Contractors who build gas and water pipelines must radiograph every girth weld. With the X-ray source inside the pipe and the film wrapped outside, one exposure covers the whole joint. They need a pipeline X-ray crawler: a self-propelled carrier that takes the source along the pipe with no cable to the outside, stops at each weld and exposes. The maker sells to inspection contractors in small batches, and crews must be able to repair the machine on site. Pipes are damp, with puddles, grit and weld beads. Crews already own 22 Hz magnetic transmitters, which mark the weld from outside, and 96 V chargers.

The maker has lathes, mills, welding and an electronics bench, with regular suppliers for castings, mouldings, forgings, sheet work, printed parts, springs, extrusions and coatings.

| Need | Target or limit |
|---|---|
| Pipe | 273 to 508 mm outside, wall 5 to 8 mm |
| Source | 200 kV, 3 mA, full circle, within 6 mm of the pipe's axis |
| Exposure | up to 5 min, then equal rest |
| Field bends | 20 m radius |
| Slope | climb 25°, hold without power |
| Speed | at least 15 m/min |
| Stop at the weld | within 10 mm |
| One charge | 2 km of travel and 20 min of exposure |
| Supply | 96 V nominal, at most 750 W |
| Mass | at most 70 kg; no single lift over 30 kg |
| Length | at most 2.4 m |
| Recovery | 500 N pull at the tail |
| Water | turn back before it reaches the source |
| Gassing batteries, if used | vented to IEC 62485-2 |
| Volume, price | 60 a year, about EUR 25,000 each |

# The design

**What the pipe asks for**

The smallest pipe sets the width and the largest sets the height range. I take 90 mm wheels, 211 mm over the tyres, which ride up the pipe's flanks and centre the crawler without steering. With 7 mm rounded tyre edges, the pipe's axis lies 78 mm above the wheels' lowest points in 273 x 8 pipe, and 228 mm in 508 x 5. The source must follow that.

The mass budget is 55 kg. A fuller tally of parts reaches 61 kg, so I check hills at 61: 61 x 9.81 x sin 25° = 253 N. Three rougher cases size the front end: the nose blocked while the drives give their momentary 620 N, a 100 N knock on the receiver, and a 50 N sideways shove on the nose in handling.

**One body or two**

A rigid body on three axles is simplest. At my axle spacings of 715 and 1110 mm, a 20 m bend leaves one axle 715 x 1110 / 40,000 = 20 mm off the wall, and that may be a driven one. So the tractor pushes a separate head through a gimbal. The bend needs about 4° there; the gimbal gives 20° in pitch and 30° in yaw. The head's hook also lifts off the gimbal's pin once its nut is undone, which splits the load for carrying.

The head stands on the gimbal and on a two-wheeled nose leg. Two equal slides, one on the tractor's upright and one on the nose, travel from -35 to +111 mm, each clamped by one M8 screw. The head's axis can then stand 83 to 229 mm high.

**Driving it**

One motor with a chain to both axles would have to pass the battery. A coaxial gearmotor across the body doesn't fit: motor, brake and encoder alone are 143 mm long, in 140 mm between the walls. I use a worm gearmotor on each tractor axle, lying lengthwise. Each gives 0.32 N m x 40 x 0.55 = 7 N m, so both pull 14 / 0.045 = 311 N against the 253 N needed. A 0.5 N m spring brake on each motor could hold 20 N m at the axle and the gearbox is rated for 11, where the slope asks for under 6. The momentary 620 N puts 14 N m on it, so the motors' current limit must come down or a stronger gearbox go in. The gearbox rides on the axle and leans on a torque arm, so bent sheet doesn't set its alignment.

The axles are 15 mm stainless 303 in sealed 6002 bearings, in turned 6061 housings with lip seals. All six wheels are alike: aluminium hubs with glued-on tyres of soft EPDM rubber, about 60 Shore A, cut from extruded tube and ground to shape. Smooth polyurethane would wear longer and roll more easily, but grips wet steel less. Twenty-four grooves, 5 mm deep in the middle, run across each tyre and over its shoulders, where it meets the pipe. In the smallest pipe they are gone there once wear has taken 42.1 - 40 = 2.1 mm off the radius, so the tyres must be changed before that.

**Battery and body**

Lithium would be lighter, but it costs more and needs cell management. Eight 12 V, 9 Ah lead-acid blocks suit the crews' chargers, and their 19.6 kg sits between the driven axles, where it makes grip. They form a lift-out box of about 24 kg with two folding handles. Held by its weight alone, it could drop on someone's feet if the tractor tipped in carrying, so an M6 thumb screw in the middle of each side ties it to the chassis's rail; upside down, the two share 24 x 9.81 = 235 N. Its end vents give 5.4 cm² out and 5.4 cm² in, where the standard asks for 4.8.

At 60 a year a cast body would carry its tooling for years. Body, covers and box are laser-cut and bent 304, 2 mm for the chassis and 1.5 mm for the covers, TIG-welded. A closed keel under the floor takes the looms past the battery. The deck in front lies 31 mm below the roof, so the battery's plug passes over it. Foam seals both electronics bays; the battery bay drains.

**The head**

The bought tube and high-voltage unit need insulating gas at 4 bar. The barrel is 170 mm aluminium tube, 3 mm thick, with welded rings and bolted lids. At the ring seats 2.25 mm remains: 0.4 x 82.75 / 2.25 = 15 MPa. Each lid takes 0.4 x π/4 x 140² = 6.2 kN on twelve M5 screws, 513 N each. The seal seats are bored after welding, because welding moves them.

At half duty the anode sheds 300 W on average. A finned 6063 sink with about 0.19 m² of surface sits in a shroud behind a 92 mm fan, and the air leaves through windows in the cowl.

Hook and head plate are zinc-plated S355. The knuckle is 42CrMo4, because the 50 N shove puts 50 x 747 / 13 = 2.9 kN on its yaw stop.

**Finding the weld, and stopping**

The receiver stands on a mast 568 mm behind the focal spot, and the crew places the transmitter by that offset. For pipes up to 406 mm the mast's extension comes out. The controller finds both edges of the field at creep speed and stops midway; an encoder count is 0.15 mm of travel. The receiver's end caps are printed nylon: an EUR 8,000 mould would add EUR 133 to each of the first year's crawlers.

A water probe hangs ahead of the fan, on the nose leg. The key switch cuts the 24 V supply, which drops both contactors and closes the brakes. A thermal switch and a gas-density switch sit in the X-ray interlock.

**Cables, assembly, service**

Three angled fittings on the deck take the battery, head and receiver leads. The head's lead has slack beside the drawbar, and the probe's lead is coiled to follow the leg.

The chassis is welded first. Gearmotors are lowered in and the axles slid through them; then come tray, inverter, looms and covers. The head is built anode end first, closed, evacuated and filled, then hung on the knuckle. Eight screws open both bays, the front one only after the battery is out, because a stop on the box reaches over the deck. A battery change needs no tools: its two thumb screws come out by hand.

**Check**

- Pipe range and centring: met at nominal sizes. The worst case is 273 x 8, where the head stands 4.6 mm high of the 6 allowed; an inner radius 0.8 mm undersize uses up the rest, so the slides must reach lower. The battery's folded handles clear the wall by about 27 mm there.
- Source: the bought units' ratings meet it. The head's thin harness crosses the beam along the barrel's floor, and its shadow on the film is to be tested. Exposure duty: to be tested.
- Bends: met, 4° of 20°.
- Slope: holding not yet met, though the brakes are strong enough. The drives have 58 N to spare for rolling drag, so the climb is to be tested, and grip with it; the largest pipe needs a coefficient of about 0.5, and wet steel may not give it even to soft, grooved rubber. Even braked, it could then slide into someone at the lower end, so a wet holding test at 25° must come before release. The climb and the charge are to be tested on the same rubber, which wears sooner and rolls harder than polyurethane.
- Speed: to be tested, because the soft tyres squash and wear down. They run on their shoulders in small pipe, which leaves 15.9 m/min at the motors' rated 90 V, new and unsquashed; on the full diameter it is 17. At 90 V, squash and wear may take 42.1 - 39.8 = 2.3 mm off the rolling radius in small pipe before the speed there falls to 15. Below about 85 V, near the end of a charge, small pipe falls short even on new tyres, so the controller turns back at 89 V instead of 88, which costs range; the charge test must show that the crawler then still comes out at 15 m/min on squashed and worn tyres, which takes more than 85 V. Distance needs a setting for each pipe size.
- Stopping within 10 mm: to be tested.
- One charge: to be tested. 20 min at 8 A is 2.7 Ah, and 125 min at the drives' full 2.4 A is 5.0 Ah, before about 0.9 Ah for the electronics, from 9 Ah. That is the 20-hour rating; in three hours the blocks give about 7, so full pull falls short. Travel may then average (7 - 2.7 - 0.9) / 2.1 h = 1.6 A, less whatever the earlier return leaves in the blocks. Above that, lithium must replace them, at its price, with cell management that suits the crews' chargers and with ballast to keep the driven wheels loaded.
- Supply: not yet shown. 8 A x 84 V plus about 37 W for the electronics is 709 W, but that guesses 89% efficiency up to the tube. Under 84% it passes 750 W, so the losses must be measured before release.
- Mass: met by estimate, 55 to 61 kg, with the battery the heaviest lift at about 24 kg.
- Length: met, 2,146 mm.
- Recovery: the eye meets 500 N at 500 / 44 mm² = 11 MPa. Dragging the crawler with its brakes shut may take 620 N or more in the smallest dry pipe (a grip of 0.7 x 520 N on the driven wheels / 0.59 for the wedging), so this falls short there. A clutch opened by the eye's pull must free each driven axle, and close when the pull ends, so that the crawler can't run down a slope into the crew; its room has to be worked out.
- Water: to be tested. The crew must set the probe's height for each pipe, and the body is splash-proof, not watertight.
- Battery vents: area met. The standard also keeps sparks 28.8 x ∛6 x ∛8 x ∛9 = 218 mm from the six-cell blocks' valves; the socket and fuse sit nearer, and must move or be made spark-proof.
- Site repair: the bays and wheels come apart with hand tools, and one nut and a plug free the head. Opening that takes a vacuum pump and SF6, so the buyer must say whether crews carry a spare head.
- Price: not costed; it must be before release. Lead-acid blocks, bent sheet and the absence of moulds serve it.

Some weak spots stay open. With the leg fully out, its M8 screw sits only 11 mm above the guide's edge, and a blocked nose at 620 N loads it with 620 x 99 / 11 = 5.6 kN. The guide's 4 mm lips under its nut must be worked out for that and the preload. At its lowest setting the head hangs 2 mm below the wheels, so the crawler can't stand on a flat floor like that. The gimbal's greased bearings have no seals, and need them against grit. The battery's thumb screws are only 12 mm across, as the hood leaves no more room, and they come right out, so a crew can lose one; captive screws must replace them. The tractor must be lifted without its battery: with the gearmotors, trough and rails alone, the battery makes 24 + 4 + 7 = 35 kg, over the 30 kg limit. Both screws must still be in whenever the battery is, in case someone lifts it all the same; the box needs a warning plate. The model below doesn't have the clutches yet; they, the wet holding test and the other open points hold up its release.

design.py (build123d, millimetres) builds the pieces and their assembly, and ends with product, the parts list, where each made piece names the folder of its shop programs. Its other words: bodies: what moves as one, the first standing still; joins: how the copies of a body hold; joints: a tree, each at 0 in the pose drawn; after: joints that move first; holds_by: the pair that keeps a setting, or hand, or load; stops: copies that meet at the end of a range; couples: gears, screws, belts and cables; rolls: how it runs on the floor; cables: drawn only; order: each copy with the way it comes from, and how far; show: about six seconds of the product at work; along: threaded on before the wire is fixed; yearly: how many are made in a year; spec: the ratings, loads, sizes and flows of such a product; drives: what moves each axis; tools: tool points with their payload; unit: two parts of one bought reducer or screw. Part 1 of 4:

FILE: design.py
"""Small-bore X-ray pipeline crawler: a battery tractor that pushes a panoramic X-ray head along the inside of a pipe."""

from math import acos, asin, cos, degrees, pi, radians, sin, tan

from build123d import *


X, Y, Z = Vector(1, 0, 0), Vector(0, 1, 0), Vector(0, 0, 1)
SIDES = (-1, 1)
UP = (Align.CENTER, Align.CENTER, Align.MIN)
DOWN = (Align.CENTER, Align.CENTER, Align.MAX)

# Metric threads: pitch, clearance hole, hole for a self-clinching nut
PITCH = {3: 0.5, 4: 0.7, 5: 0.8, 6: 1, 8: 1.25, 10: 1.5}
CLEAR = {3: 3.4, 4: 4.5, 5: 5.5, 6: 6.6, 8: 9}
CLINCH = {3: 4.2, 4: 5.4}
GAS_D, GAS_PITCH = 9.73, 0.907  # G1/8
CENTRE_HOLE = (2.3, 2)  # 60 degrees, for the tailstock

# Body; x runs from the tail to the head
HALF, WALL, SKIN = 72, 2, 1.5  # half the width, chassis sheet, cover sheet
BELLY, RIM, SEAM, ROOF, DECK = 20, 98, 100, 152, 121  # heights above the floor
FLOOR = BELLY + WALL
EAVE, DECK_EAVE = 18, 10
FRAME_T, NOSE, NOSE_T = 10, 1190, 6
WINDOW_W, WINDOW_Z, WINDOW_EAVE = 120, (28, 140), 12
RAIL_W, RAIL_T, RAIL_X = 14, 6, (4, 1188)
LUG_X, LUG_Y, LUG_L, LUG_T = (24, 294, 952, 1168, 629.5), HALF + RAIL_W / 2, 14, 4  # the last pair ties down the battery, at its middle
KEEL_Z, KEEL_W, KEEL_X, KEEL_END_T = 7, 72, (14, 1180), 4
EYE_X, EYE_D, EYE_HOLE, EYE_T, EYE_Z = -3, 24, 13, 4, 9
SEAL_W, SEAL_T, CROSS_SEAL_W = 5, 3, 8  # foam, squeezed to 2, under the edges of the covers
ARCH_W, ARCH_T, ARCH_SQUEEZE = 4, 5, 1.2  # foam inside the covers' outer ends
NAME_PLATE, NAME_PLATE_X, NAME_RIVETS, RIVET = (34, 74, 0.5), 35, (27, 67), (2, 3.5, 1.2)
WELL, DRAIN_D, DRAIN_Y = (36, 44), 6, 58  # each gearbox dips into the closed keel; the battery bay drains beside it
GROMMET = (19, 25, 31, 2)  # bore, hole, flange and its thickness
GROMMETS = {"rear looms": (180, -26), "rear lead": (120, -26), "front looms": (1020, 26), "front lead": (1075, -22)}

# Tail panel and side plate
PANEL_LOW = 23
DISPLAY, DISPLAY_BODY, DISPLAY_DEPTH, DISPLAY_Z, BEZEL_T = 90, 82, 32, 76, 6
SCREEN, SCREEN_RISE = (58, 55), 6
BEZEL_FACE, PILOT_D, PILOT_AT = (80, 0.6), 3, (-33, -33)  # the face lies sunk in the bezel's rim, with a pilot lamp in its corner
CLAMP_W, CLAMP_H, CLAMP_PITCH = 88, 30, 50
CLAMP_DRAW = 0.6  # the clamp stands clear of the display's back, so that its screws draw the bezel's gasket onto the panel
SWITCH_Y, SWITCH_Z, KEY_SWITCH_D, ROCKER_CUT = 20, 130, 12, (19.2, 13)
SIDE_Z, JOG_X, JOG_WINDOW, TREFOIL_X, TREFOIL_R = 50, 146, (19, 32), 187, (3, 5.5, 17)
SIDE_PLATE_X, SIDE_PLATE_H, SIDE_STUD_X = (122, 218), 44, (128, 212)
GASKET_T, GASKET_GAP, GASKET_W = 1, 0.85, 4

# Battery box
BATTERY_X, BATTERY_L, BATTERY_GAP = 321, 617, 5  # takes blocks that are 1 over their length
BATTERY_MID, BATTERY_END = BATTERY_X + BATTERY_L / 2, BATTERY_X + BATTERY_L
DECK_X = BATTERY_END + BATTERY_GAP
TUB_L, TUB_W, TUB_SIDE, TUB_TAB, TUB_PLAY = BATTERY_L - 2 * SKIN - 0.4, 136, 112, (44, 144), 1
BAY = TUB_L / 2 + TUB_PLAY  # the bulkheads locate the tub at the floor, and lean away to lead it in
BULKHEAD_LEAN, BULKHEAD_FLANGE, BULKHEAD_TAB, BULKHEAD_TAB_Y = 4, 13, (12, 1.7), 30
BULKHEAD_LIFT = WALL * sin(radians(BULKHEAD_LEAN))
CROSS_SEAL = BAY + (RIM - FLOOR) * tan(radians(BULKHEAD_LEAN)) + 2 * WALL + CROSS_SEAL_W / 2  # from the middle of the battery
BATTERY_SCREW_Y, SOCKET_Y, SOCKET_Z = 13, 38, 135.5
BATTERY_STOP = (16, 30, 2)  # clears the deck; on a box put in backward it meets the rear cover before the socket does
# Eight blocks on boost charge need 0.17 m3/h of air, through 4.8 cm2 each way (IEC 62485-2). Both ends of the hood are vented, so that it clears at any slope:
# hydrogen leaves by notches right under the roof, 5.4 cm2 in all, and air enters by slots beside the blocks' tops, 5.4 cm2 in all
OUTLET, OUTLETS, OUTLET_PITCH = (30, 3), 3, 34
INLET, INLET_Y, INLET_Z = (20, 3.5), (57, 63.5), 124
BLOCK, BLOCK_TERMINAL = (151, 65, 94), (62, 22)  # 12 V lead-acid block
BLOCK_X = [(k - 1.5) * BLOCK[0] for k in range(4)]
PAD = (40, 50, 35)  # squeezed by 2
END_PAD, END_PAD_Z = (120, 70, 5), 70  # squeezed to 3.3 between the tub's end and the blocks
HANDLE_INSET, HANDLE_D, HANDLE_W, HANDLE_REACH, HANDLE_R, HANDLE_TIP = 98, 8, 108, 36, 10, 29.7
POST_Y, POST_D, POST_H, POST_EYE, POST_STUD = 35, 16, 14, 7, 10
POST_SEAL = (6.7, 8.25, 11, 1, 0.15)  # bonded seal M6: lip, ring inside and outside, thickness, and how far the lip stands out
HANDLE_Z = ROOF + POST_SEAL[3] + POST_EYE
POST_DEPTH = POST_Y + POST_D / 2 - HANDLE_TIP + 0.3
HANDLE_X = (BATTERY_X + HANDLE_INSET, BATTERY_END - HANDLE_INSET)
HANDLE_DROOP = degrees(asin((HANDLE_Z - ROOF - HANDLE_D / 2) / HANDLE_REACH))

# Axles and wheels
WHEEL_D, TYRE_W, TYRE_R, HUB_D = 90, 18, 7, 52
TREAD = (24, 2.5, 5)  # grooves across each tyre: number, width, depth
AXLE_Z, REAR_AXLE, FRONT_AXLE, HEAD_AXLE = WHEEL_D / 2, 260, 975, 2085.5
AXLE_D, STUB_D, STUB_L = 15.005, 12, 17.5  # 15 k5
KEY, KEY_L, KEY_SEAT, KEY_AT = 4, 14, 2.5, 9  # DIN 6885 A 4 x 4
HOUSING_D, HOUSING_T, HOUSING_SPIGOT, HOUSING_PCD = 50, 12, (28, 6), 42
B6002, LIP_SEAL, SHIM = (15, 32, 9), (15, 24, 7), (12, 18, 1)  # bore, outside, width
SEAT_GRIP = 0.02  # bearing seats in aluminium are N7
SHOULDER = HALF + HOUSING_T + 0.3  # a steel shim ring on it takes the hub
HUB_Y = SHOULDER + SHIM[2]
HUB_BOSS, HUB_DISH, HUB_HOLES = (19, 2), (44, 3), (6, 6, 30)
HUB_SEAT = HUB_BOSS[1] + TYRE_W - HUB_DISH[1]

# Drives: a bought worm gearmotor rides on each of the tractor's axles, with its motor pointing away from the battery
RATIO, CENTRES, WORM_D, WORM_JOURNAL, WHEEL_BLANK = 40, 25, 11.8, 8, (38, 12)
GEAR_R, GEAR_W, GEAR_TOP, DRIVE_Y = 27, 40, 42, 22
SLEEVE_BORE, SLEEVE_D, SLEEVE_END, AXLE_PIN, PIN_OFFSET = 15.03, 24, 32, (5, 24), 26
AXLE_PIN_AT = DRIVE_Y + PIN_OFFSET
MOTOR_D, MOTOR_FACE, MOTOR_L, BRAKE_D, BRAKE_L, ENCODER_L = 63, 32, 105, 56, 26, 12
MOTOR_END = MOTOR_FACE + MOTOR_L
TERMINAL_BOX = (20, 14, 12)
ARM_T, ARM_L, ARM_TOP, ARM_FOOT = 3, 50, 26, 20
ARM_SCREWS, ARM_FEET = [(s * 20, 18) for s in SIDES], [(x, GEAR_W / 2 + 14) for x in (-12, 18)]
DRIVES = [Pos(REAR_AXLE, DRIVE_Y, AXLE_Z) * Rot(0, 0, 180), Pos(FRONT_AXLE, -DRIVE_Y, AXLE_Z)]

# Electronics
TRAY_X, TRAY_W, TRAY_POST = (45, 304), 120, 85
TRAY_Z, TRAY_TOP = FLOOR + TRAY_POST, FLOOR + TRAY_POST + WALL
TRAY_POSTS = [(x, s * 55) for x in (58, 292) for s in SIDES]
PLC, PLC_X, PLC_SCREWS = (104, 84, 40), 108, 114
CONVERTER, CONVERTER_AT, CONVERTER_SCREWS = (52, 66, 22), (250, -34), 78
UNIT_SCREWS = [(PLC_X + s * PLC_SCREWS / 2, 0) for s in SIDES], [(CONVERTER_AT[0] + s * CONVERTER_SCREWS / 2, CONVERTER_AT[1]) for s in SIDES]
DISPLAY_SOCKET = (22, -28)
BOARD_T, BOARD_INSET = 1.6, 4
MOTOR_BOARD, MOTOR_BOARD_X, MOTOR_BOARD_RISE = (132, 100), 238, 6
INVERTER, INVERTER_X, INVERTER_Z, INVERTER_RISE = (174, 78), 1090, 68, 12
HEAT_PLATE, HEAT_PLATE_T, HEAT_PLATE_FOOT = (176, 86), 2, 23  # lies against the far wall, with heat paste
HEAT_PLATE_SCREWS = [(INVERTER_X + s * 60, 54) for s in SIDES]
BRIDGE_X, BRIDGE_Y = [14 + 18 * k for k in range(4)], -27.5  # the transistors' middle legs on the board
TO247, TO247_HOLE, TO247_PITCH, TO247_LEG = (15.9, 21, 5.25), 19, 5.45, 4  # with its insulating pad
RECEIVER_BOARD = (50, 97.4)
# Connectors, about each board's middle
MOTOR_PLUGS = {"supply": (-50, 44), "converter": (-29, 44), "front motor": (46, 12), "rear motor": (46, 0), "front brake": (-4, 45), "rear brake": (16, 45), "key": (34, 44), "control": (50, 45)}
INVERTER_PLUGS = {"battery": (-40, 33), "feed": (-25, 33), "head": (62, 33), "head signals": (-64, 34), "loom": (-82, 16), "receiver": (-82, -4)}
RECEIVER_PLUGS = {"lead": (-2, 39), "lamp": (10, 39), "knob": (4, 31)}

# Angled cable fittings on the deck: x, y and heading
ELBOWS = {"receiver": (1026, -48, 15), "head": (1088, 50, 0), "battery": (1095, -46, 0)}
ELBOW_D, ELBOW_AXIS, ELBOW_REACH = 16, 13, 30

LOOSE_PLUG, LOOSE_WAY = Vector(1176, -138, 94), Vector(4, -6, -3).normalized()
LYING_PLUG, LYING_WAY = (1113, -15), X.rotate(Axis.Z, -45)

# Height slides: the same section at the tractor's nose and at the head's
GUIDE_T, GUIDE_GROOVE, GUIDE_POCKET, GUIDE_SLOT = 12, (30.5, 1.5), (16.6, 6.5), 8.4
LIFT = (-35, 111)  # centres the head in pipes of 273 to 510
SLIDER_W, SLIDE_NUT, NUT_R = 30, (16, 14, 6), 3
UPRIGHT_W, UPRIGHT_Z, UPRIGHT_SCREWS = 90, (8, 178), [(s * 32, z) for s in SIDES for z in (40, 100)]
UPRIGHT_BACK_T, SIGHT_D, SIGHT_Z = 1, 3, [130 + 9 * k for k in range(5)]
UPRIGHT_X = NOSE + UPRIGHT_BACK_T
FOOT_X, FOOT_T, FOOT_Z, FOOT_SCREW_Z = UPRIGHT_X + GUIDE_T - GUIDE_GROOVE[1], 15, (42, 99), 55

# Drawbar, gimbal and hook
BAR, BAR_Z, BAR_X, GIMBAL_X, FORK = 22, 82, FOOT_X + FOOT_T, 1338, (13.2, 26, 24)  # fork: gap, reach behind and before the pin
PITCH_PIN, YAW_RANGE, WAVE_WASHER = 8, 30, (8.4, 16, 0.5)  # a wave washer on each side keeps the empty knuckle upright
EYE_MOUTH, PIN_TIP, LEAD_IN = 15, 10.4, 30  # the hook finds the pin from 3.5 off centre
KNUCKLE_D, KNUCKLE_W, KNUCKLE_LOW, COLLAR_Z, YAW_PIN, KNUCKLE_TOP = 36, 12, 10, (18, 24), 12, 48
STOP_PIN, STOP_SEAT, STOP_R, STOP_GROOVE = (6, 20), (5.98, 14), 13, (6.6, 6.5)
HOOK_W, HOOK_EYE, HOOK_T, HOOK_BACK_T, HOOK_BACK_Z, HOOK_SCREW_Z, GUSSET = 28, 38, 12, 6, (-58, 36), (-49, 22), (40, 26, 6)
YAW_SEAT = COLLAR_Z[1] + HOOK_T + 0.5  # the washer lies here, clear of the hook

# Mast and receiver
MAST_X, MAST_FOOT, ROD_D = 1292, BAR_Z + BAR / 2, 10
SOCKET_SPIGOT, SOCKET_D, SOCKET_HEAD, SOCKET_L, SOCKET_BORE = 38, 14, (18, 47), 147, (10.1, 115)
MAST_CLAMP_AT, MAST_LIMIT_AT, MAST_RANGE = 139, 107, (-50, 15)  # above the drawbar
ROD_L, ROD_STUD, ROD_GROOVE, CASE_WASHER = 144, 13, (4.2, 1.5), (6.4, 18, 1.6)
RECEIVER_Z, CASE, CASE_WALL, CASE_R = 342, (60, 108, 40), 2, 3
END_CAP, END_CAP_PLUG, END_CAP_SCREWS = (76, 52, 12), 8, (36, 100)
CAP_RIBS, CAP_RIB, CASE_SEAM = 4, (3, 7.5), (-21, 1, 0.5)  # rib: width, pitch; seam: place, width, depth
CONTROL_Y, CONTROL_RISE, BOARD_DROP = 34, 4, 6.5

# X-ray head; it is evacuated and filled with SF6 to 4 bar (5 absolute)
HEAD_D, HEAD_Z, BARREL_WALL = 170, 118, 3
LID_X, ANODE_X, LID_T, LID_SPIGOT, LID_RECESS = 1440, 1926, 14, 10, 124  # the lids' outer faces
RING_T, RING_SPIGOT, RING_BORE, BOLT_PCD, BOLTS = 12, 6, 140, 154, 12
RING_SEAT, RING_MOUTH, RING_RUN_OUT, RING_STOCK = (165.5, 7), 142, 2, 0.8  # the seat is bored in the barrel; stock stays on each ring's face and bore, and is turned off after welding
O_RING, O_GROOVE = (135, 3), (135.2, 3, 7)  # groove: root, from, to
BARREL_X = (LID_X + LID_T + RING_T, ANODE_X - LID_T - RING_T)
COVER_T, COVER_R, COVER_POST = 2, 6, 20
COVER_X = LID_X - COVER_POST - COVER_T
COVER_POSTS = [(s * 34, t * 46) for s in SIDES for t in SIDES]
PLATE_T, PLATE_BAR, PLATE_WEB = 8, (84, 16), 28
HOOK_X = COVER_X - PLATE_T - HOOK_BACK_T
GAUGE_AT, VALVE_AT, HEAD_SOCKET_AT = (44, 0), (-38, 27), (-46, -19)
TRANSFORMER_POSTS = [(s * 22, t * 52) for s in SIDES for t in SIDES]
TUBE_PCD, THERMOSTAT_AT, GAS_SWITCH_AT, FEEDTHROUGH_AT = 80, (0, 54), (-20, 50), (54, 0)
SINK_D, SINK_CORE, SINK_L, SINK_FINS, SINK_PCD = 124, 60, 62, 30, 36
SINK_STEM, SINK_FORK, SINK_TINE = 2.2, (43, 48), 1.4  # each fin forks between two radii
COWL_POST, COWL_PCD, COWL_PLATE_T = 100, 140, 4
COWL_L = COWL_POST + COWL_PLATE_T
COWL_END = ANODE_X + COWL_L
VENTS, VENT, VENT_AT = 20, (21, 18), 3
FAN, FAN_T, FAN_PITCH, FAN_HOLE, SHROUD_D, SHROUD_L = 92, 25, 82.5, 4.3, 127, 76
GLAND_D, GLAND_H, GLAND_AT = 12, 19, (55, 0)  # M12 x 1.5, for the water probe's lead
GRILLE_R, GRILLE_W, GRILLE_WEB = (21, 31, 41), 7, 4
GUIDE_W, GUIDE_GAP, GUIDE_Z, GUIDE_SCREWS = 50, 12, (-85, 83), [(s * 20, t * 68) for s in SIDES for t in SIDES]
LEG_X, LEG_T, LEG_Z, LEG_SCREW_Z, LEG_BOLTS = COWL_END + GUIDE_GAP + GUIDE_T - GUIDE_GROOVE[1], 16, (24, 169), 155, 16
BEAM_D, BEAM_BORE, BEAM_FLANGE = 40, 17, 12
BEAM_FLAT = HEAD_AXLE - LEG_X - LEG_T

# The water probe hangs on the nose leg, 90 ahead of the fan. As drawn its tips lie 31 under the fan at the head's lowest setting;
# in a pipe its two nuts set it up to 40 lower, so that they stand 15 above the invert and under all of the head
PROBE_D, PROBE_L, PROBE_PINS, PROBE_X, PROBE_TIP = 12, 60, (2, 8, 7), HEAD_AXLE + 30, 6  # pins: diameter, length and spacing
PROBE_ARM_T, PROBE_ARM_END, PROBE_ARM_THREAD = 3, 11, 9
PROBE_ARM_Z, PROBE_TOP = LEG_Z[0] - PROBE_ARM_T, PROBE_TIP + PROBE_PINS[1] + PROBE_L
PROBE_ARM_SCREWS = [(LEG_T / 2, s * LEG_BOLTS / 2) for s in SIDES]  # from the leg's back


def spot(point, way=Z, across=None):
    """A place whose z points along way, and whose x along across."""
    return Plane(origin=point, z_dir=way, x_dir=across).location


def circle_of(count, diameter, start=0):
    return [(diameter / 2 * cos(radians(start + k * 360 / count)), diameter / 2 * sin(radians(start + k * 360 / count))) for k in range(count)]


def corners(length, width):
    return [(s * length / 2, t * width / 2) for s in SIDES for t in SIDES]


def board_holes(board):
    return corners(board[0] - 2 * BOARD_INSET, board[1] - 2 * BOARD_INSET)


def tap_drill_depth(d, depth):
    return depth + 1.5 * PITCH[d] + 0.1


def tapped(d, depth):
    """A blind tapped hole down from each current place, with the tap drill's run-out and point."""
    core = (d - PITCH[d]) / 2
    drilled = tap_drill_depth(d, depth)
    Cylinder(d / 2, depth, align=DOWN, mode=Mode.SUBTRACT)
    Cylinder(core, drilled, align=DOWN, mode=Mode.SUBTRACT)
    with Locations((0, 0, -drilled)):
        Cone(0, core, core * tan(radians(20)), align=DOWN, mode=Mode.SUBTRACT)


def half_section(*points):
    """The profile of a round piece about z, from (diameter, z) corners."""
    with BuildSketch(Plane.XZ) as profile:
        with BuildLine():
            Polyline(*[(d / 2, z) for d, z in points], close=True)
        make_face()
    return profile.sketch


def bent(plane, t, *points):
    """Sheet of thickness t, bent at radius t; the points run clockwise along its outer face."""
    outer = [Vector(p) for p in points]
    normals = [(b - a).normalized().cross(Z) for a, b in zip(outer, outer[1:])]
    mitres = [normals[0], *((a + b) / (1 + a.dot(b)) for a, b in zip(normals, normals[1:])), normals[-1]]
    inner = [p + m * t for p, m in zip(outer, mitres)]
    with BuildSketch(plane) as section:
        with BuildLine():
            FilletPolyline(*outer, radius=2 * t)
            FilletPolyline(*inner, radius=t)
            Line(outer[0], inner[0])
            Line(outer[-1], inner[-1])
        make_face()
    return section.sketch


def hood_line(half, low, top, eave):
    """The body's outline across: upright sides, chamfered eaves and a flat roof."""
    return [(-half, low), (-half, top - eave), (eave - half, top), (half - eave, top), (half, top - eave), (half, low)]


def hood_outline(plane, half, low, top, eave, radius, low_radius=0):
    with BuildSketch(plane) as outline:
        Polygon(*hood_line(half, low, top, eave)[::-1], align=None)
        fillet(outline.vertices().filter_by_position(Axis.Y, low + 1, top), radius)
        if low_radius:
            fillet(outline.vertices().group_by(Axis.Y)[0], low_radius)
    return outline.sketch


def inset_outline(inset, low, top, eave, radius, low_radius=0):
    """The same, so far inside a cover's outer face."""
    return hood_outline(Plane.XY, HALF - inset, low, top - inset, eave - inset * (1 - tan(radians(22.5))), radius, low_radius)


def on_drives(points):
    """Where points of both drives lie, seen from above."""
    return [tuple((drive * Pos(point)).position)[:2] for drive in DRIVES for point in points]


# ---------------------------------------------------------------- chassis

def make_trough():
    with BuildPart() as trough:
        extrude(bent(Plane.YZ.offset(FRAME_T), WALL, (HALF, RIM), (HALF, BELLY), (-HALF, BELLY), (-HALF, RIM)), NOSE - NOSE_T - FRAME_T, dir=X)
        with BuildSketch(Plane.XZ):  # bearing housings, both walls
            with Locations((REAR_AXLE, AXLE_Z), (FRONT_AXLE, AXLE_Z)):
                Circle(HOUSING_SPIGOT[0] / 2 + 0.1)
                with Locations(*circle_of(4, HOUSING_PCD, 45)):
                    Circle(CLINCH[4] / 2)
        extrude(amount=HALF, both=True, mode=Mode.SUBTRACT)
        with BuildSketch(Plane.XZ):  # the near wall: trefoil for the sounder, window for the jog switch
            with Locations((TREFOIL_X, SIDE_Z)):
                Circle(TREFOIL_R[2])
                Circle(TREFOIL_R[1], mode=Mode.SUBTRACT)
                with PolarLocations(0, 3, start_angle=90):
                    Polygon((0, 0), *circle_of(6, 4 * TREFOIL_R[2], -30)[:2], align=None, mode=Mode.SUBTRACT)
                Circle(TREFOIL_R[0])
            with Locations((JOG_X, SIDE_Z)):
                RectangleRounded(*JOG_WINDOW, 1)
            with Locations(*[(x, SIDE_Z) for x in SIDE_STUD_X]):
                Circle(1.5)
        extrude(amount=HALF, mode=Mode.SUBTRACT)
        with BuildSketch(Plane.XY.offset(BELLY)):
            with Locations(*on_drives([(0, 0)])):
                RectangleRounded(*WELL, 4)
            with Locations(*GROMMETS.values()):
                Circle(GROMMET[1] / 2)
            with Locations(*on_drives(ARM_FEET)):
                Circle(CLINCH[4] / 2)
            with Locations(*TRAY_POSTS, *HEAT_PLATE_SCREWS):
                Circle(CLEAR[4] / 2)
            with Locations((BATTERY_MID, 0)):  # slots that place the bulkheads, and the battery bay's drains
                with Locations(*corners(2 * BAY + WALL, 2 * BULKHEAD_TAB_Y)):
                    Rectangle(WALL + 0.4, BULKHEAD_TAB[0] + 0.4)
                with Locations(*corners(2 * BAY - DRAIN_D - 2 * TUB_PLAY, 2 * DRAIN_Y)):
                    Circle(DRAIN_D / 2)
        extrude(amount=WALL, mode=Mode.SUBTRACT)
    return trough.part


def make_keel():
    """The closed cable duct under the floor; its sides slope at 45 degrees."""
    rise = BELLY - KEEL_Z - SKIN * cos(radians(45))
    half = KEEL_W / 2
    with BuildPart() as keel:
        section = bent(Plane.YZ.offset(KEEL_X[0]), SKIN, (half + rise, KEEL_Z + rise), (half, KEEL_Z), (-half, KEEL_Z), (-half - rise, KEEL_Z + rise))
        extrude(section, KEEL_X[1] - KEEL_X[0], dir=X)
    return keel.part


def make_keel_end():
    half, rise = KEEL_W / 2, BELLY - KEEL_Z
    with BuildPart() as end:
        with BuildSketch():
            Polygon((-half, 0), (half, 0), (half + rise - 1, rise - 1), (half + rise - 1, rise), (1 - half - rise, rise), (1 - half - rise, rise - 1), align=None)
        extrude(amount=KEEL_END_T)
    return end.part


def make_tow_eye():
    with BuildPart() as eye:
        with BuildSketch():
            Circle(EYE_D / 2)
            Rectangle(KEEL_X[0] - KEEL_END_T - EYE_X, EYE_D - 4, align=(Align.MIN, Align.CENTER))
            Circle(EYE_HOLE / 2, mode=Mode.SUBTRACT)
        extrude(amount=EYE_T)
    return eye.part


def make_tail_frame():
    with BuildPart() as frame:
        extrude(hood_outline(Plane.XY, HALF, BELLY, ROOF, EAVE, 2 * SKIN, 2 * WALL), FRAME_T, dir=Z)
        extrude(hood_outline(Plane.XY, WINDOW_W / 2, *WINDOW_Z, WINDOW_EAVE, 2, 2), FRAME_T, dir=Z, mode=Mode.SUBTRACT)
    return frame.part


def make_nose_plate():
    with BuildPart() as plate:
        extrude(hood_outline(Plane.XY, HALF, BELLY, DECK, DECK_EAVE, 2 * SKIN, 2 * WALL), NOSE_T, dir=Z)
        with Locations(*UPRIGHT_SCREWS):
            Hole(3)  # M6
    return plate.part


def make_bulkhead():
    """Drawn upright, with z = 0 on the floor; it leans toward +x, so that its flange lies level."""
    half, (tab, drop), lean = HALF - WALL, BULKHEAD_TAB, radians(BULKHEAD_LEAN)
    top = (RIM - FLOOR - BULKHEAD_LIFT) / cos(lean)
    with BuildPart() as bulkhead:
        extrude(bent(Plane.XZ, WALL, (0, -drop), (0, top), (BULKHEAD_FLANGE * cos(lean), top + BULKHEAD_FLANGE * sin(lean))), half, both=True)
        with BuildSketch(Plane.YZ):
            Polygon((-half, -drop), (half, -drop), (half, WALL), (half - WALL, 0), (WALL - half, 0), (-half, WALL), align=None)
            with Locations(*[(s * BULKHEAD_TAB_Y, 0) for s in SIDES]):
                Rectangle(tab, 2 * drop, mode=Mode.SUBTRACT)
        extrude(amount=WALL, mode=Mode.SUBTRACT)
    return bulkhead.part


def make_rail():
    start, end = RAIL_X
    with BuildPart() as rail:
        with BuildSketch(Plane.XY.offset(-RAIL_T / 2)):
            Polygon((start, -RAIL_W / 2), (end, -RAIL_W / 2), (end - RAIL_W, RAIL_W / 2), (start + RAIL_W, RAIL_W / 2), align=None)
            with Locations(*[(x, 0) for x in LUG_X]):
                Circle(3, mode=Mode.SUBTRACT)  # M6
        extrude(amount=RAIL_T)
    return rail.part


def make_rim_seal():
    """Lies on the wall's edge and the rail, and is notched for the lugs."""
    start, end = FRAME_T + ARCH_T, NOSE - NOSE_T - ARCH_T
    with BuildPart() as seal:
        with BuildSketch(Plane.XY.offset(-SEAL_T / 2)):
            with Locations((start, 0)):
                Rectangle(end - start, SEAL_W, align=(Align.MIN, Align.MIN))
            with Locations(*[(x, WALL) for x in LUG_X]):
                Rectangle(LUG_L, SEAL_W, align=(Align.CENTER, Align.MIN), mode=Mode.SUBTRACT)
        extrude(amount=SEAL_T)
    return seal.part


def make_cross_seal():
    with BuildPart() as seal:
        Box(CROSS_SEAL_W, 2 * (HALF - WALL), SEAL_T, align=UP)
    return seal.part


ARCH_INSET = SKIN - ARCH_SQUEEZE + ARCH_W


def arch_seal(top, eave):
    with BuildPart() as seal:
        extrude(inset_outline(ARCH_INSET - ARCH_W, RIM, top, eave, 2 * SKIN), ARCH_T, dir=Z)
        extrude(inset_outline(ARCH_INSET, BELLY, top, eave, 2), ARCH_T, dir=Z, mode=Mode.SUBTRACT)
    return seal.part


def make_tail_seal():
    return arch_seal(ROOF, EAVE)


def make_nose_seal():
    return arch_seal(DECK, DECK_EAVE)


# ---------------------------------------------------------------- covers and panels

def make_rear_cover():
    start = FRAME_T + 0.5
    with BuildPart() as cover:
        extrude(bent(Plane.YZ.offset(start), SKIN, *hood_line(HALF, SEAM, ROOF, EAVE)), BATTERY_X - BATTERY_GAP - start, dir=X)
        with Locations(*[(NAME_PLATE_X + x, y, ROOF) for x, y in corners(*NAME_RIVETS)]):
            Hole(RIVET[0] / 2 + 0.05, 2 * SKIN)
    return cover.part


def make_deck():
    with BuildPart() as deck:
        extrude(bent(Plane.YZ.offset(DECK_X), SKIN, *hood_line(HALF, SEAM, DECK, DECK_EAVE)), NOSE - NOSE_T - 0.5 - DECK_X, dir=X)
        with Locations(*[(x, y, DECK) for x, y, _ in ELBOWS.values()]):
            Hole(ELBOW_D / 2 + 0.1, 2 * SKIN)
    return deck.part


def end_plate(top, eave):
    """Closes a cover from inside."""
    with BuildPart() as end:
        extrude(inset_outline(SKIN, SEAM, top, eave, SKIN), SKIN, dir=Z)
    return end.part


def make_cover_end():
    return end_plate(ROOF, EAVE)


def make_deck_end():
    return end_plate(DECK, DECK_EAVE)


def make_cover_lug():
    with BuildPart() as lug:
        with BuildSketch():
            Circle(RAIL_W / 2)
            Rectangle(LUG_L, RAIL_W / 2, align=(Align.CENTER, Align.MAX))
            Circle(CLEAR[6] / 2, mode=Mode.SUBTRACT)
        extrude(amount=LUG_T)
    return lug.part


def make_name_plate():
    with BuildPart() as plate:
        with BuildSketch():
            RectangleRounded(*NAME_PLATE[:2], 2)
            with Locations(*corners(*NAME_RIVETS)):
                Circle(RIVET[0] / 2 + 0.05, mode=Mode.SUBTRACT)
        extrude(amount=NAME_PLATE[2])
    return plate.part


def make_tail_panel():
    with BuildPart() as panel:
        extrude(inset_outline(ARCH_INSET, PANEL_LOW, ROOF, EAVE, 2, 2), WALL, dir=Z)
        with BuildSketch():
            with Locations((0, DISPLAY_Z)):
                Rectangle(DISPLAY_BODY + 1, DISPLAY_BODY + 1)
            with Locations((SWITCH_Y, SWITCH_Z)):
                Circle(KEY_SWITCH_D / 2 + 0.1)
            with Locations((-SWITCH_Y, SWITCH_Z)):
                Rectangle(*ROCKER_CUT)
        extrude(amount=WALL, mode=Mode.SUBTRACT)
    return panel.part


def make_display_clamp():
    half, back = CLAMP_W / 2, DISPLAY_DEPTH + CLAMP_DRAW - WALL + SKIN
    with BuildPart() as clamp:
        extrude(bent(Plane.XZ, SKIN, (-half, 0), (-half, back), (half, back), (half, 0)), CLAMP_H / 2, both=True)
        with Locations(*[(s * CLAMP_PITCH / 2, 0, back) for s in SIDES]):
            Hole(CLEAR[4] / 2)
    return clamp.part


def make_side_plate():
    start, end = SIDE_PLATE_X
    with BuildPart() as plate:
        with BuildSketch():
            with Locations(((start + end) / 2, 0)):
                RectangleRounded(end - start, SIDE_PLATE_H, 2)
            with Locations((JOG_X, 0)):
                Rectangle(*ROCKER_CUT[::-1], mode=Mode.SUBTRACT)
            with Locations((TREFOIL_X, 0)):
                Circle(TREFOIL_R[0], mode=Mode.SUBTRACT)
            with Locations(*[(x, 0) for x in SIDE_STUD_X]):
                Circle(CLEAR[3] / 2, mode=Mode.SUBTRACT)
        extrude(amount=WALL)
    return plate.part


def make_side_gasket():
    start, end = SIDE_PLATE_X
    with BuildPart() as gasket:
        with BuildSketch():
            with Locations(((start + end) / 2, 0)):
                RectangleRounded(end - start, SIDE_PLATE_H, 2)
            with Locations((JOG_X, 0)):
                RectangleRounded(*JOG_WINDOW, 1, mode=Mode.SUBTRACT)
            with Locations((TREFOIL_X, 0)):
                Circle(SIDE_PLATE_H / 2 - GASKET_W, mode=Mode.SUBTRACT)
            with Locations(*[(x, 0) for x in SIDE_STUD_X]):
                Circle(1.5, mode=Mode.SUBTRACT)
        extrude(amount=GASKET_T)
    return gasket.part


def make_tray():
    """A shelf over the rear drive: PLC and motor board lie on it, and the converter hangs beneath."""
    start, end = TRAY_X
    with BuildPart() as tray:
        with BuildSketch():
            with Locations(((start + end) / 2, 0)):
                RectangleRounded(end - start, TRAY_W, 4)
            with Locations(*TRAY_POSTS):
                Circle(CLEAR[4] / 2, mode=Mode.SUBTRACT)
            with Locations(*[(MOTOR_BOARD_X + x, y) for x, y in board_holes(MOTOR_BOARD)], *UNIT_SCREWS[0], *UNIT_SCREWS[1]):
                Circle(CLINCH[3] / 2, mode=Mode.SUBTRACT)
        extrude(amount=WALL)
    return tray.part


def make_heat_plate():
    """Carries the inverter board, and leads the heat of its transistors into the wall."""
    (length, height), wall = HEAT_PLATE, HALF - WALL
    with BuildPart() as plate:
        extrude(bent(Plane.YZ.offset(INVERTER_X), HEAT_PLATE_T, (wall, FLOOR + height), (wall, FLOOR), (wall - HEAT_PLATE_FOOT, FLOOR)), length / 2, both=True)
        with BuildSketch(Plane((INVERTER_X, wall, INVERTER_Z), X, -Y)):
            with Locations(*board_holes(INVERTER)):
                Circle(CLINCH[3] / 2)
            with Locations(*[(x, BRIDGE_Y + TO247_HOLE) for x in BRIDGE_X]):
                Circle(1.5)
        extrude(amount=HEAT_PLATE_T, mode=Mode.SUBTRACT)
        with Locations(*[(x, y, FLOOR + HEAT_PLATE_T) for x, y in HEAT_PLATE_SCREWS]):
            Hole(CLINCH[4] / 2, HEAT_PLATE_T)
    return plate.part


# ---------------------------------------------------------------- battery box

def make_battery_tub():
    half, end = TUB_W / 2, TUB_L / 2
    with BuildPart() as tub:
        extrude(bent(Plane.YZ, SKIN, (half, TUB_SIDE), (half, FLOOR), (-half, FLOOR), (-half, TUB_SIDE)), end - 2 * SKIN, both=True)
        extrude(bent(Plane.XZ, SKIN, (end, TUB_TAB[1]), (end, FLOOR), (-end, FLOOR), (-end, TUB_TAB[1])), half - 2 * SKIN, both=True)
        with BuildSketch(Plane.YZ):  # each end rises in a tab, for the hood's screws
            with Locations((0, TUB_SIDE)):
                Rectangle(TUB_W, ROOF, align=(Align.CENTER, Align.MIN))
                Rectangle(TUB_TAB[0], ROOF, align=(Align.CENTER, Align.MIN), mode=Mode.SUBTRACT)
            with Locations(*[(s * BATTERY_SCREW_Y, SOCKET_Z) for s in SIDES]):
                Circle(CLINCH[4] / 2)
        extrude(amount=end, both=True, mode=Mode.SUBTRACT)
    return tub.part


def make_battery_hood():
    with BuildPart() as hood:
        extrude(bent(Plane.YZ, SKIN, *hood_line(HALF, SEAM, ROOF, EAVE)), BATTERY_L / 2, both=True)
        with Locations(*[(x, y, ROOF) for x, y in corners(BATTERY_L - 2 * HANDLE_INSET, 2 * POST_Y)]):
            Hole(CLEAR[6] / 2, 2 * SKIN)
    return hood.part


def make_battery_rear_end():
    with BuildPart() as end:
        add(end_plate(ROOF, EAVE))
        with Locations(*[(s * BATTERY_SCREW_Y, SOCKET_Z) for s in SIDES]):
            Hole(CLEAR[4] / 2)
        with BuildSketch():  # vents
            with Locations((0, ROOF - SKIN)):
                with GridLocations(OUTLET_PITCH, 0, OUTLETS, 1):
                    RectangleRounded(OUTLET[0], 2 * OUTLET[1], 1)
            with Locations(*[(s * y, INLET_Z) for s in SIDES for y in INLET_Y]):
                SlotOverall(*INLET, rotation=90)
        extrude(amount=SKIN, mode=Mode.SUBTRACT)
    return end.part


def make_battery_front_end():
    with BuildPart() as end:
        add(make_battery_rear_end())
        with Locations((SOCKET_Y, SOCKET_Z)):
            Hole(10.1)  # GX20 socket
        with Locations((-SOCKET_Y, SOCKET_Z)):
            Hole(8.1)  # fuse holder
    return end.part


def make_battery_stop():
    with BuildPart() as stop:
        with BuildSketch() as outline:
            Rectangle(*BATTERY_STOP[:2], align=(Align.MIN, Align.CENTER))
            fillet(outline.vertices().group_by(Axis.X)[-1], 5)
        extrude(amount=BATTERY_STOP[2])
    return stop.part


def make_battery_pad():
    with BuildPart() as pad:
        Box(*PAD, align=DOWN)
    return pad.part


def make_end_pad():
    with BuildPart() as pad:
        Box(*END_PAD, align=UP)
    return pad.part


def make_handle():
    """A bail whose ends turn inward along y; its grip lies toward +x."""
    half = HANDLE_W / 2
    with BuildPart() as handle:
        with BuildLine() as path:
            FilletPolyline((0, -HANDLE_TIP), (0, -half), (HANDLE_REACH, -half), (HANDLE_REACH, half), (0, half), (0, HANDLE_TIP), radius=HANDLE_R)
        with BuildSketch(Plane.XZ.offset(HANDLE_TIP)):
            Circle(HANDLE_D / 2)
        sweep(path=path.line)
    return handle.part


def make_handle_post():
    with BuildPart() as post:
        revolve(half_section((0, -POST_STUD), (4.6, -POST_STUD), (6, 0.7 - POST_STUD), (6, 0), (POST_D, 0), (POST_D, POST_H - 1), (POST_D - 2, POST_H), (0, POST_H)), Axis.Z)
        with Locations(spot((0, POST_D / 2, POST_EYE), Y)):  # the bail's end bottoms in it
            Cylinder(HANDLE_D / 2 + 0.15, POST_DEPTH, align=DOWN, mode=Mode.SUBTRACT)
    return post.part


# ---------------------------------------------------------------- axles and wheels

def make_axle():
    end, stub = SHOULDER + STUB_L, STUB_D - 0.02
    right = (stub - 1, end), (stub, end - 0.5), (stub, SHOULDER), (AXLE_D - 1, SHOULDER), (AXLE_D, SHOULDER - 1.5)
    with BuildPart() as axle:
        revolve(half_section((0, end), *right, *[(d, -z) for d, z in right[::-1]], (0, -end)), Axis.Z)
        with Locations(*[spot((0, 0, s * end), s * Z) for s in SIDES]):
            tapped(5, 15)
        with BuildSketch(Plane.YZ.offset(STUB_D / 2 - KEY_SEAT)):
            with Locations(*[(0, s * (SHOULDER + KEY_AT)) for s in SIDES]):
                SlotOverall(KEY_L, KEY, rotation=90)
        extrude(amount=KEY, mode=Mode.SUBTRACT)
        with Locations(spot((0, 0, AXLE_PIN_AT), X)):
            Hole(AXLE_PIN[0] / 2)
    return axle.part


def make_bearing_housing():
    """z = 0 lies on the wall; the bearing goes in from outside, the lip seal from inside."""
    spigot, reach = HOUSING_SPIGOT
    bore, seat, seal = B6002[1] - SEAT_GRIP, HOUSING_T - B6002[2], LIP_SEAL[2] - reach
    with BuildPart() as housing:
        revolve(half_section(
            (LIP_SEAL[1] + 1, -reach), (spigot - 1, -reach), (spigot, 0.5 - reach), (spigot, 0), (HOUSING_D - 1, 0), (HOUSING_D, 0.5), (HOUSING_D, HOUSING_T - 0.5), (HOUSING_D - 1, HOUSING_T),
            (bore + 1, HOUSING_T), (bore, HOUSING_T - 0.5), (bore, seat), (28, seat), (28, seat - 0.5), (22, seat - 0.5), (22, seal), (LIP_SEAL[1], seal), (LIP_SEAL[1], 0.5 - reach)), Axis.Z)
        with Locations(*circle_of(4, HOUSING_PCD, 45)):
            Hole(CLEAR[4] / 2)
    return housing.part


def make_hub():
    (boss, back), (dish, sunk), (count, hole, pcd) = HUB_BOSS, HUB_DISH, HUB_HOLES
    front = back + TYRE_W
    with BuildPart() as hub:
        revolve(half_section(
            (STUB_D + 1, 0), (boss, 0), (boss, back), (HUB_D - 1, back), (HUB_D, back + 0.5), (HUB_D, front - 0.5), (HUB_D - 1, front),
            (dish, front), (dish - 2 * sunk, HUB_SEAT), (STUB_D, HUB_SEAT), (STUB_D, 0.5)), Axis.Z)
        with BuildSketch():
            Rectangle(STUB_D / 2 + 1.8, KEY, align=(Align.MIN, Align.CENTER))
            with Locations(*circle_of(count, pcd, 30)):
                Circle(hole / 2)
        extrude(amount=front, mode=Mode.SUBTRACT)
    return hub.part


def make_tyre():
    with BuildPart() as tyre:
        with BuildSketch(Plane.XZ) as section:
            with Locations((HUB_D / 2 + 0.05, 0)):
                Rectangle((WHEEL_D - HUB_D) / 2 - 0.05, TYRE_W, align=(Align.MIN, Align.MIN))
            fillet(section.vertices().group_by(Axis.X)[-1], TYRE_R)
        revolve(axis=Axis.Z)
        count, width, depth = TREAD
        with PolarLocations(WHEEL_D / 2 - depth, count, start_angle=180 / count):  # as drawn, the tyre stands between two grooves
            Box(2 * depth, width, TYRE_W, align=(Align.MIN, Align.CENTER, Align.MIN), mode=Mode.SUBTRACT)
    return tyre.part


def make_torque_arm():
    """About the axle: keeps the gearmotor from turning with it."""
    side, floor = GEAR_W / 2, FLOOR - AXLE_Z
    with BuildPart() as arm:
        extrude(bent(Plane.YZ, ARM_T, (side + ARM_FOOT, floor), (side, floor), (side, ARM_TOP)), ARM_L / 2, both=True)
        with Locations(spot((0, side, 0), -Y)):
            Hole(AXLE_D / 2 + 1.5)
        with Locations(*[spot((x, side, z), -Y) for x, z in ARM_SCREWS], *[spot((x, y, floor), -Z) for x, y in ARM_FEET]):
            Hole(CLEAR[4] / 2)
    return arm.part


# ---------------------------------------------------------------- height slides, drawbar and mast

def guide_slot(lowest):
    """The slot whose ends the M8 clamp screw meets: the height of its middle, and its length."""
    travel = LIFT[1] - LIFT[0]
    return lowest + travel / 2, travel + 8


UPRIGHT_SLOT = guide_slot(FOOT_SCREW_Z + LIFT[0])
LEG_SLOT = guide_slot(LEG_SCREW_Z - HEAD_Z - LIFT[1])


def nut_pocket(slot):
    """Closed at both ends, and a little longer than the nut's travel."""
    with BuildSketch() as pocket:
        with Locations((0, slot[0])):
            RectangleRounded(GUIDE_POCKET[0], LIFT[1] - LIFT[0] + SLIDE_NUT[1] + 1, NUT_R + 0.3)
    return pocket.sketch


def guide(width, low, high, corner, slot):
    """A flat guide along y: the slider runs in the groove on top, its nut in the pocket beneath."""
    with BuildPart() as blank:
        with BuildSketch() as outline:
            with Locations((0, low)):
                Rectangle(width, high - low, align=(Align.CENTER, Align.MIN))
            fillet(outline.vertices(), corner)
            with Locations((0, slot[0])):
                SlotOverall(slot[1], GUIDE_SLOT, rotation=90, mode=Mode.SUBTRACT)
        extrude(amount=GUIDE_T)
        extrude(nut_pocket(slot), GUIDE_POCKET[1], dir=Z, mode=Mode.SUBTRACT)
        with Locations((0, (low + high) / 2, GUIDE_T)):
            Box(GUIDE_GROOVE[0], high - low, GUIDE_GROOVE[1], align=DOWN, mode=Mode.SUBTRACT)
    return blank.part


def make_upright():
    with BuildPart() as upright:
        add(guide(UPRIGHT_W, *UPRIGHT_Z, 4, UPRIGHT_SLOT))
        with Locations(*[(y, z, GUIDE_T) for y, z in UPRIGHT_SCREWS]):
            CounterBoreHole(CLEAR[6] / 2, 5.5, 6.5)
    return upright.part


def make_upright_back():
    """Shuts the nut's pocket; the row of small holes shows where the nut stands."""
    with BuildPart() as back:
        with BuildSketch():
            with Locations((0, sum(UPRIGHT_Z) / 2)):
                RectangleRounded(UPRIGHT_W, UPRIGHT_Z[1] - UPRIGHT_Z[0], 4)
            with Locations(*UPRIGHT_SCREWS):
                Circle(CLEAR[6] / 2, mode=Mode.SUBTRACT)
            with Locations(*[(0, z) for z in SIGHT_Z]):
                Circle(SIGHT_D / 2, mode=Mode.SUBTRACT)
        extrude(amount=UPRIGHT_BACK_T)
    return back.part


def make_slide_nut():
    with BuildPart() as nut:
        with BuildSketch():
            RectangleRounded(*SLIDE_NUT[:2], NUT_R)
            Circle(4, mode=Mode.SUBTRACT)  # M8
        extrude(amount=SLIDE_NUT[2])
    return nut.part


def make_drawbar_foot():
    with BuildPart() as foot:
        with BuildSketch():
            with Locations((0, sum(FOOT_Z) / 2)):
                RectangleRounded(SLIDER_W, FOOT_Z[1] - FOOT_Z[0], 2)
            with Locations((0, FOOT_SCREW_Z)):
                Circle(CLEAR[8] / 2, mode=Mode.SUBTRACT)
        extrude(amount=FOOT_T)
    return foot.part


def make_drawbar():
    """About the pitch pin."""
    gap, behind, before = FORK
    with BuildPart() as bar:
        with Locations((before, 0, 0)):
            Box(GIMBAL_X + before - BAR_X, BAR, BAR, align=(Align.MAX, Align.CENTER, Align.CENTER))
        with BuildSketch():
            with Locations((before, 0)):
                RectangleRounded(2 * (before + behind), gap, 3.5)
            with Locations((MAST_X - GIMBAL_X, 0)):  # takes the mast socket, or the rod itself
                Circle(SOCKET_BORE[0] / 2)
        extrude(amount=BAR, both=True, mode=Mode.SUBTRACT)
        with Locations(spot((0, 0, 0), Y)):
            Hole(PITCH_PIN / 2)
        with Locations(spot((MAST_X - GIMBAL_X, BAR / 2, 0), Y)):
            Cylinder(2.5, BAR / 2, align=DOWN, mode=Mode.SUBTRACT)  # M5
    return bar.part


def knuckle_blank():
    seat, pin = YAW_SEAT, YAW_PIN - 0.06
    taper = (pin - PIN_TIP) / 2 / tan(radians(LEAD_IN))
    with BuildPart() as blank:
        revolve(half_section(
            (0, -KNUCKLE_LOW), (KNUCKLE_D - 4, -KNUCKLE_LOW), (KNUCKLE_D, 2 - KNUCKLE_LOW), (KNUCKLE_D, COLLAR_Z[1]), (pin, COLLAR_Z[1]), (pin, seat - taper), (PIN_TIP, seat),
            (8, seat), (8, KNUCKLE_TOP - 0.9), (6.2, KNUCKLE_TOP), (0, KNUCKLE_TOP)), Axis.Z)
    return blank.part


def make_knuckle():
    """About the pitch pin; its collar meets the fork at each end of the pitch."""
    with BuildPart() as knuckle:
        add(knuckle_blank())
        with Locations(*[(0, s * (KNUCKLE_W + KNUCKLE_D) / 2, COLLAR_Z[0]) for s in SIDES]):
            Box(KNUCKLE_D, KNUCKLE_D, KNUCKLE_D + KNUCKLE_LOW, align=DOWN, mode=Mode.SUBTRACT)
        with Locations(spot((0, 0, 0), Y)):
            Hole(PITCH_PIN / 2)
        with Locations((-STOP_R, 0, COLLAR_Z[1])):
            Cylinder(STOP_SEAT[0] / 2, STOP_SEAT[1], align=DOWN, mode=Mode.SUBTRACT)
    return knuckle.part


def make_mast_socket():
    (head, head_l), (bore, depth), spigot = SOCKET_HEAD, SOCKET_BORE, ROD_D
    with BuildPart() as socket:
        revolve(half_section(
            (0, CENTRE_HOLE[1] - SOCKET_SPIGOT), (CENTRE_HOLE[0], -SOCKET_SPIGOT), (spigot - 2, -SOCKET_SPIGOT), (spigot, 1 - SOCKET_SPIGOT), (spigot, 0), (SOCKET_D, 0), (SOCKET_D, SOCKET_L - head_l - 2), (head, SOCKET_L - head_l), (head, SOCKET_L - 1), (head - 2, SOCKET_L),
            (bore, SOCKET_L), (bore, SOCKET_L - depth), (0, SOCKET_L - depth - 1.8)), Axis.Z)
        with Locations(spot((0, 0, MAST_CLAMP_AT), X), spot((0, 0, MAST_LIMIT_AT), -Y)):
            Cylinder(2, head, align=DOWN, mode=Mode.SUBTRACT)  # M4
    return socket.part


CASE_BOTTOM = RECEIVER_Z - CASE[2] / 2
ROD_TOP = CASE_BOTTOM - CASE_WASHER[2]
ROD_GROOVE_AT = MAST_FOOT + MAST_LIMIT_AT - ROD_TOP - sum(MAST_RANGE) / 2
ROD_GROOVE_L = MAST_RANGE[1] - MAST_RANGE[0] + 4


def make_mast_rod():
    """z = 0 is the shoulder under the receiver; the limit screw runs in the groove."""
    with BuildPart() as rod:
        revolve(half_section((0, -ROD_L), (ROD_D - 1, -ROD_L), (ROD_D, 0.5 - ROD_L), (ROD_D, 0), (6, 0), (6, ROD_STUD - 0.7), (4.6, ROD_STUD), (0, ROD_STUD)), Axis.Z)
        with BuildSketch(Plane.XZ.offset(-ROD_D / 2)):
            with Locations((0, ROD_GROOVE_AT)):
                SlotOverall(ROD_GROOVE_L, ROD_GROOVE[0], rotation=90)
        extrude(amount=ROD_GROOVE[1], mode=Mode.SUBTRACT)
    return rod.part


CONTROLS = ((CONTROL_Y, 12.2), (0, 6.2), (-CONTROL_Y, 7.2))  # GX12 socket, lamp, potentiometer


def make_receiver_case():
    with BuildPart() as case:
        with BuildSketch(Plane.XZ):
            RectangleRounded(CASE[0], CASE[2], CASE_R)
            RectangleRounded(CASE[0] - 2 * CASE_WALL, CASE[2] - 2 * CASE_WALL, CASE_R - CASE_WALL, mode=Mode.SUBTRACT)
        extrude(amount=CASE[1] / 2, both=True)
        for y, d in CONTROLS:
            with Locations(spot((-CASE[0] / 2, y, CONTROL_RISE), -X)):
                Hole(d / 2, CASE_WALL)
        with BuildSketch(Plane.XY.offset(-CASE[2] / 2)):
            Circle(CLEAR[6] / 2)
            with Locations(*corners(*END_CAP_SCREWS)):
                Circle(1.6)
        extrude(amount=CASE_WALL, mode=Mode.SUBTRACT)
        with Locations((CASE_SEAM[0], 0, CASE[2] / 2)):
            Box(CASE_SEAM[1], CASE[1], CASE_SEAM[2], align=DOWN, mode=Mode.SUBTRACT)
    return case.part

def make_receiver_cap():
    """z = 0 lies on the case's end, and y is up; the plug has a slot for the board."""
    width, height, t = END_CAP
    with BuildPart() as cap:
        with BuildSketch():
            RectangleRounded(width, height, 5)
        extrude(amount=t)
        fillet(cap.faces().sort_by(Axis.Z)[-1].edges(), 1.5)
        with BuildSketch(Plane.XY.offset(t)):
            RectangleRounded(width - 16, height - 16, 3)
            with GridLocations(0, CAP_RIB[1], 1, CAP_RIBS):
                Rectangle(width - 24, CAP_RIB[0], mode=Mode.SUBTRACT)
        extrude(amount=-1, mode=Mode.SUBTRACT)
        with BuildSketch():
            RectangleRounded(CASE[0] - 2 * CASE_WALL - 0.4, CASE[2] - 2 * CASE_WALL - 0.4, 1.5)
        extrude(amount=-END_CAP_PLUG)
        with Locations((0, BOARD_T / 2 - BOARD_DROP, -END_CAP_PLUG)):
            Box(RECEIVER_BOARD[0] + 0.4, BOARD_T + 0.3, 2.9, align=UP, mode=Mode.SUBTRACT)
        with Locations(*[spot((s * END_CAP_SCREWS[0] / 2, -CASE[2] / 2, (END_CAP_SCREWS[1] - CASE[1]) / 2), -Y) for s in SIDES]):
            Cylinder(1.15, 10.3, align=DOWN, mode=Mode.SUBTRACT)
    return cap.part


# ---------------------------------------------------------------- X-ray head

def hook_groove():
    """The arc in which the knuckle's stop pin runs."""
    half = YAW_RANGE - degrees((STOP_GROOVE[0] - STOP_PIN[0]) / 2 / STOP_R)
    with BuildSketch() as groove:
        with BuildLine(mode=Mode.PRIVATE) as path:
            CenterArc((0, 0), STOP_R, 180 - half, 2 * half)
        SlotArc(path.wire(), STOP_GROOVE[0])
    return groove.sketch


def make_hook_arm():
    """About the yaw pin."""
    with BuildPart() as arm:
        with BuildSketch():
            Circle(HOOK_EYE / 2)
            Rectangle(HOOK_X - GIMBAL_X, HOOK_W, align=(Align.MIN, Align.CENTER))
        extrude(amount=HOOK_T)
        with Locations(spot((0, 0, 0), -Z)):
            CounterSinkHole(YAW_PIN / 2, EYE_MOUTH / 2, counter_sink_angle=2 * LEAD_IN)
        extrude(hook_groove(), STOP_GROOVE[1], dir=Z, mode=Mode.SUBTRACT)
    return arm.part


def make_hook_back():
    with BuildPart() as back:
        with BuildSketch():
            with Locations((0, sum(HOOK_BACK_Z) / 2)):
                RectangleRounded(HOOK_W, HOOK_BACK_Z[1] - HOOK_BACK_Z[0], 3)
            with Locations(*[(0, z) for z in HOOK_SCREW_Z]):
                Circle(CLEAR[6] / 2, mode=Mode.SUBTRACT)
        extrude(amount=HOOK_BACK_T)
    return back.part


def make_hook_gusset():
    reach, drop, t = GUSSET
    with BuildPart() as gusset:
        with BuildSketch():
            Polygon((0, 0), (-reach, 0), (-reach, -3), (-4, -drop), (0, -drop), align=None)
        extrude(amount=t / 2, both=True)
    return gusset.part


def make_head_plate():
    rise = COVER_POSTS[-1][1]
    with BuildPart() as plate:
        with BuildSketch() as outline:
            Rectangle(PLATE_WEB, 2 * rise)
            with Locations((0, -rise), (0, rise)):
                Rectangle(*PLATE_BAR)
            fillet(outline.vertices(), 3)
            with Locations(*COVER_POSTS):
                Circle(CLEAR[5] / 2 + 0.25, mode=Mode.SUBTRACT)
            with Locations(*[(0, z) for z in HOOK_SCREW_Z]):
                Circle(3, mode=Mode.SUBTRACT)  # M6
        extrude(amount=PLATE_T)
    return plate.part


COVER_OPENINGS = ((GAUGE_AT, 41), (VALVE_AT, 15), (HEAD_SOCKET_AT, 34))
COVER_DEPTH = LID_X - COVER_X - 0.5


def make_head_cover():
    with BuildPart() as cover:
        Cylinder(HEAD_D / 2, COVER_DEPTH, align=UP)
        fillet(cover.edges().group_by(Axis.Z)[0], COVER_R)
        offset(amount=-COVER_T, openings=cover.faces().sort_by(Axis.Z)[-1])
        for at, d in (*COVER_OPENINGS, *[(at, CLEAR[5]) for at in COVER_POSTS]):
            with Locations(at):
                Hole(d / 2)
    return cover.part


def lid_blank():
    """Closes either end of the barrel; z = 0 is the outer face."""
    (root, start, end), spigot, top = O_GROOVE, RING_BORE - 0.3, LID_T + LID_SPIGOT
    with BuildPart() as blank:
        revolve(half_section(
            (0, 0), (HEAD_D - 1, 0), (HEAD_D, 0.5), (HEAD_D, LID_T), (spigot, LID_T), (spigot, LID_T + start), (root, LID_T + start), (root, LID_T + end), (spigot, LID_T + end), (spigot, top - 1), (spigot - 1, top),
            (LID_RECESS, top), (LID_RECESS, LID_T), (0, LID_T)), Axis.Z)
        with Locations(*circle_of(BOLTS, BOLT_PCD)):
            Hole(CLEAR[5] / 2)
    return blank.part


def make_head_lid():
    with BuildPart() as lid:
        add(lid_blank())
        with Locations(GAUGE_AT, VALVE_AT):
            Hole(GAS_D / 2)  # G1/8
        with Locations(HEAD_SOCKET_AT):
            Hole(10)  # M20 x 1.5
        with Locations(*[spot((y, z, 0), -Z) for y, z in COVER_POSTS], *[spot((y, z, LID_T), Z) for y, z in TRANSFORMER_POSTS]):
            tapped(5, 9.3)
    return lid.part


def make_anode_plate():
    with BuildPart() as plate:
        add(lid_blank())
        with Locations(FEEDTHROUGH_AT):
            Hole(GAS_D / 2)  # G1/8
        with Locations(*[spot((y, z, 0), -Z) for y, z in circle_of(4, COWL_PCD, 45)], *[spot((y, z, LID_T), Z) for y, z in circle_of(4, TUBE_PCD, 45)]):
            tapped(5, 9.3)
        with Locations(*[spot((y, z, 0), -Z) for y, z in circle_of(3, SINK_PCD)]):
            tapped(6, 9.5)
        with Locations((*THERMOSTAT_AT, LID_T), (*GAS_SWITCH_AT, LID_T)):
            tapped(4, 7.2)
    return plate.part


def make_barrel():
    (seat, depth), bore, length = RING_SEAT, HEAD_D - 2 * BARREL_WALL, BARREL_X[1] - BARREL_X[0]
    with BuildPart() as barrel:
        revolve(half_section((seat, 0), (HEAD_D, 0), (HEAD_D, length), (seat, length), (seat, length - depth), (bore, length - depth), (bore, depth), (seat, depth)), Axis.Z)
    return barrel.part


def ring_blank(stock=0):
    """z = 0 is the face that the lid lies on."""
    spigot, end, bore = RING_SEAT[0] - 0.2, RING_T + RING_SPIGOT, RING_BORE - 2 * stock
    lead = (RING_MOUTH - RING_BORE) / 2 / tan(radians(LEAD_IN))
    with BuildPart() as blank:
        revolve(half_section((RING_MOUTH - 2 * stock, -stock), (HEAD_D, -stock), (HEAD_D, RING_T), (spigot, RING_T), (spigot, end - 1), (spigot - 2, end),
                             (RING_BORE + 2 * RING_RUN_OUT, end), (bore, end - RING_RUN_OUT - stock), (bore, lead - stock)), Axis.Z)
    return blank.part


def make_barrel_ring():
    """Both rings' bolt circles are drilled in one jig, at the same angle, so that the nose axle lies level with the hook."""
    with BuildPart() as ring:
        add(ring_blank())
        with Locations(*[spot((y, z, 0), -Z) for y, z in circle_of(BOLTS, BOLT_PCD)]):
            tapped(5, 12.3)
    return ring.part


def sink_outline():
    """Corners of the heat sink's profile: forked fins round a solid core; the one on +x is left out for the fan's leads."""
    (split, spread), tip, pitch = SINK_FORK, SINK_D / 2, 360 / SINK_FINS
    tine = lambda radius, side: tuple(Vector(radius, side * SINK_TINE / 2).rotate(Axis.Z, pitch / 4))[:2]
    half = [(split + SINK_STEM, 0), tine(spread, -1), tine(tip, -1), tine(tip, 1), tine(spread - SINK_TINE / 2, 1), (split, SINK_STEM / 2), (SINK_CORE / 2, SINK_STEM / 2)]
    fin = [(x, -y) for x, y in half[:0:-1]] + half
    return [tuple(Vector(p).rotate(Axis.Z, k * pitch))[:2] for k in range(1, SINK_FINS) for p in fin]


def make_heat_sink():
    with BuildPart() as sink:
        with BuildSketch():
            Polygon(*sink_outline(), align=None)
            with Locations(*circle_of(3, SINK_PCD)):
                Circle(CLEAR[6] / 2, mode=Mode.SUBTRACT)
        extrude(amount=SINK_L)
    return sink.part


def make_cowl():
    """Rolled from a strip, with its seam on -y; the cooling air leaves by the ring of windows."""
    with BuildPart() as cowl:
        with BuildSketch():
            Circle(HEAD_D / 2)
            Circle(HEAD_D / 2 - SKIN, mode=Mode.SUBTRACT)
        extrude(amount=COWL_L)
        with Locations((0, 0, VENT_AT)):
            with PolarLocations(HEAD_D / 2, VENTS, start_angle=180 / VENTS - 90):
                Box(10, *VENT, align=UP, mode=Mode.SUBTRACT)
    return cowl.part
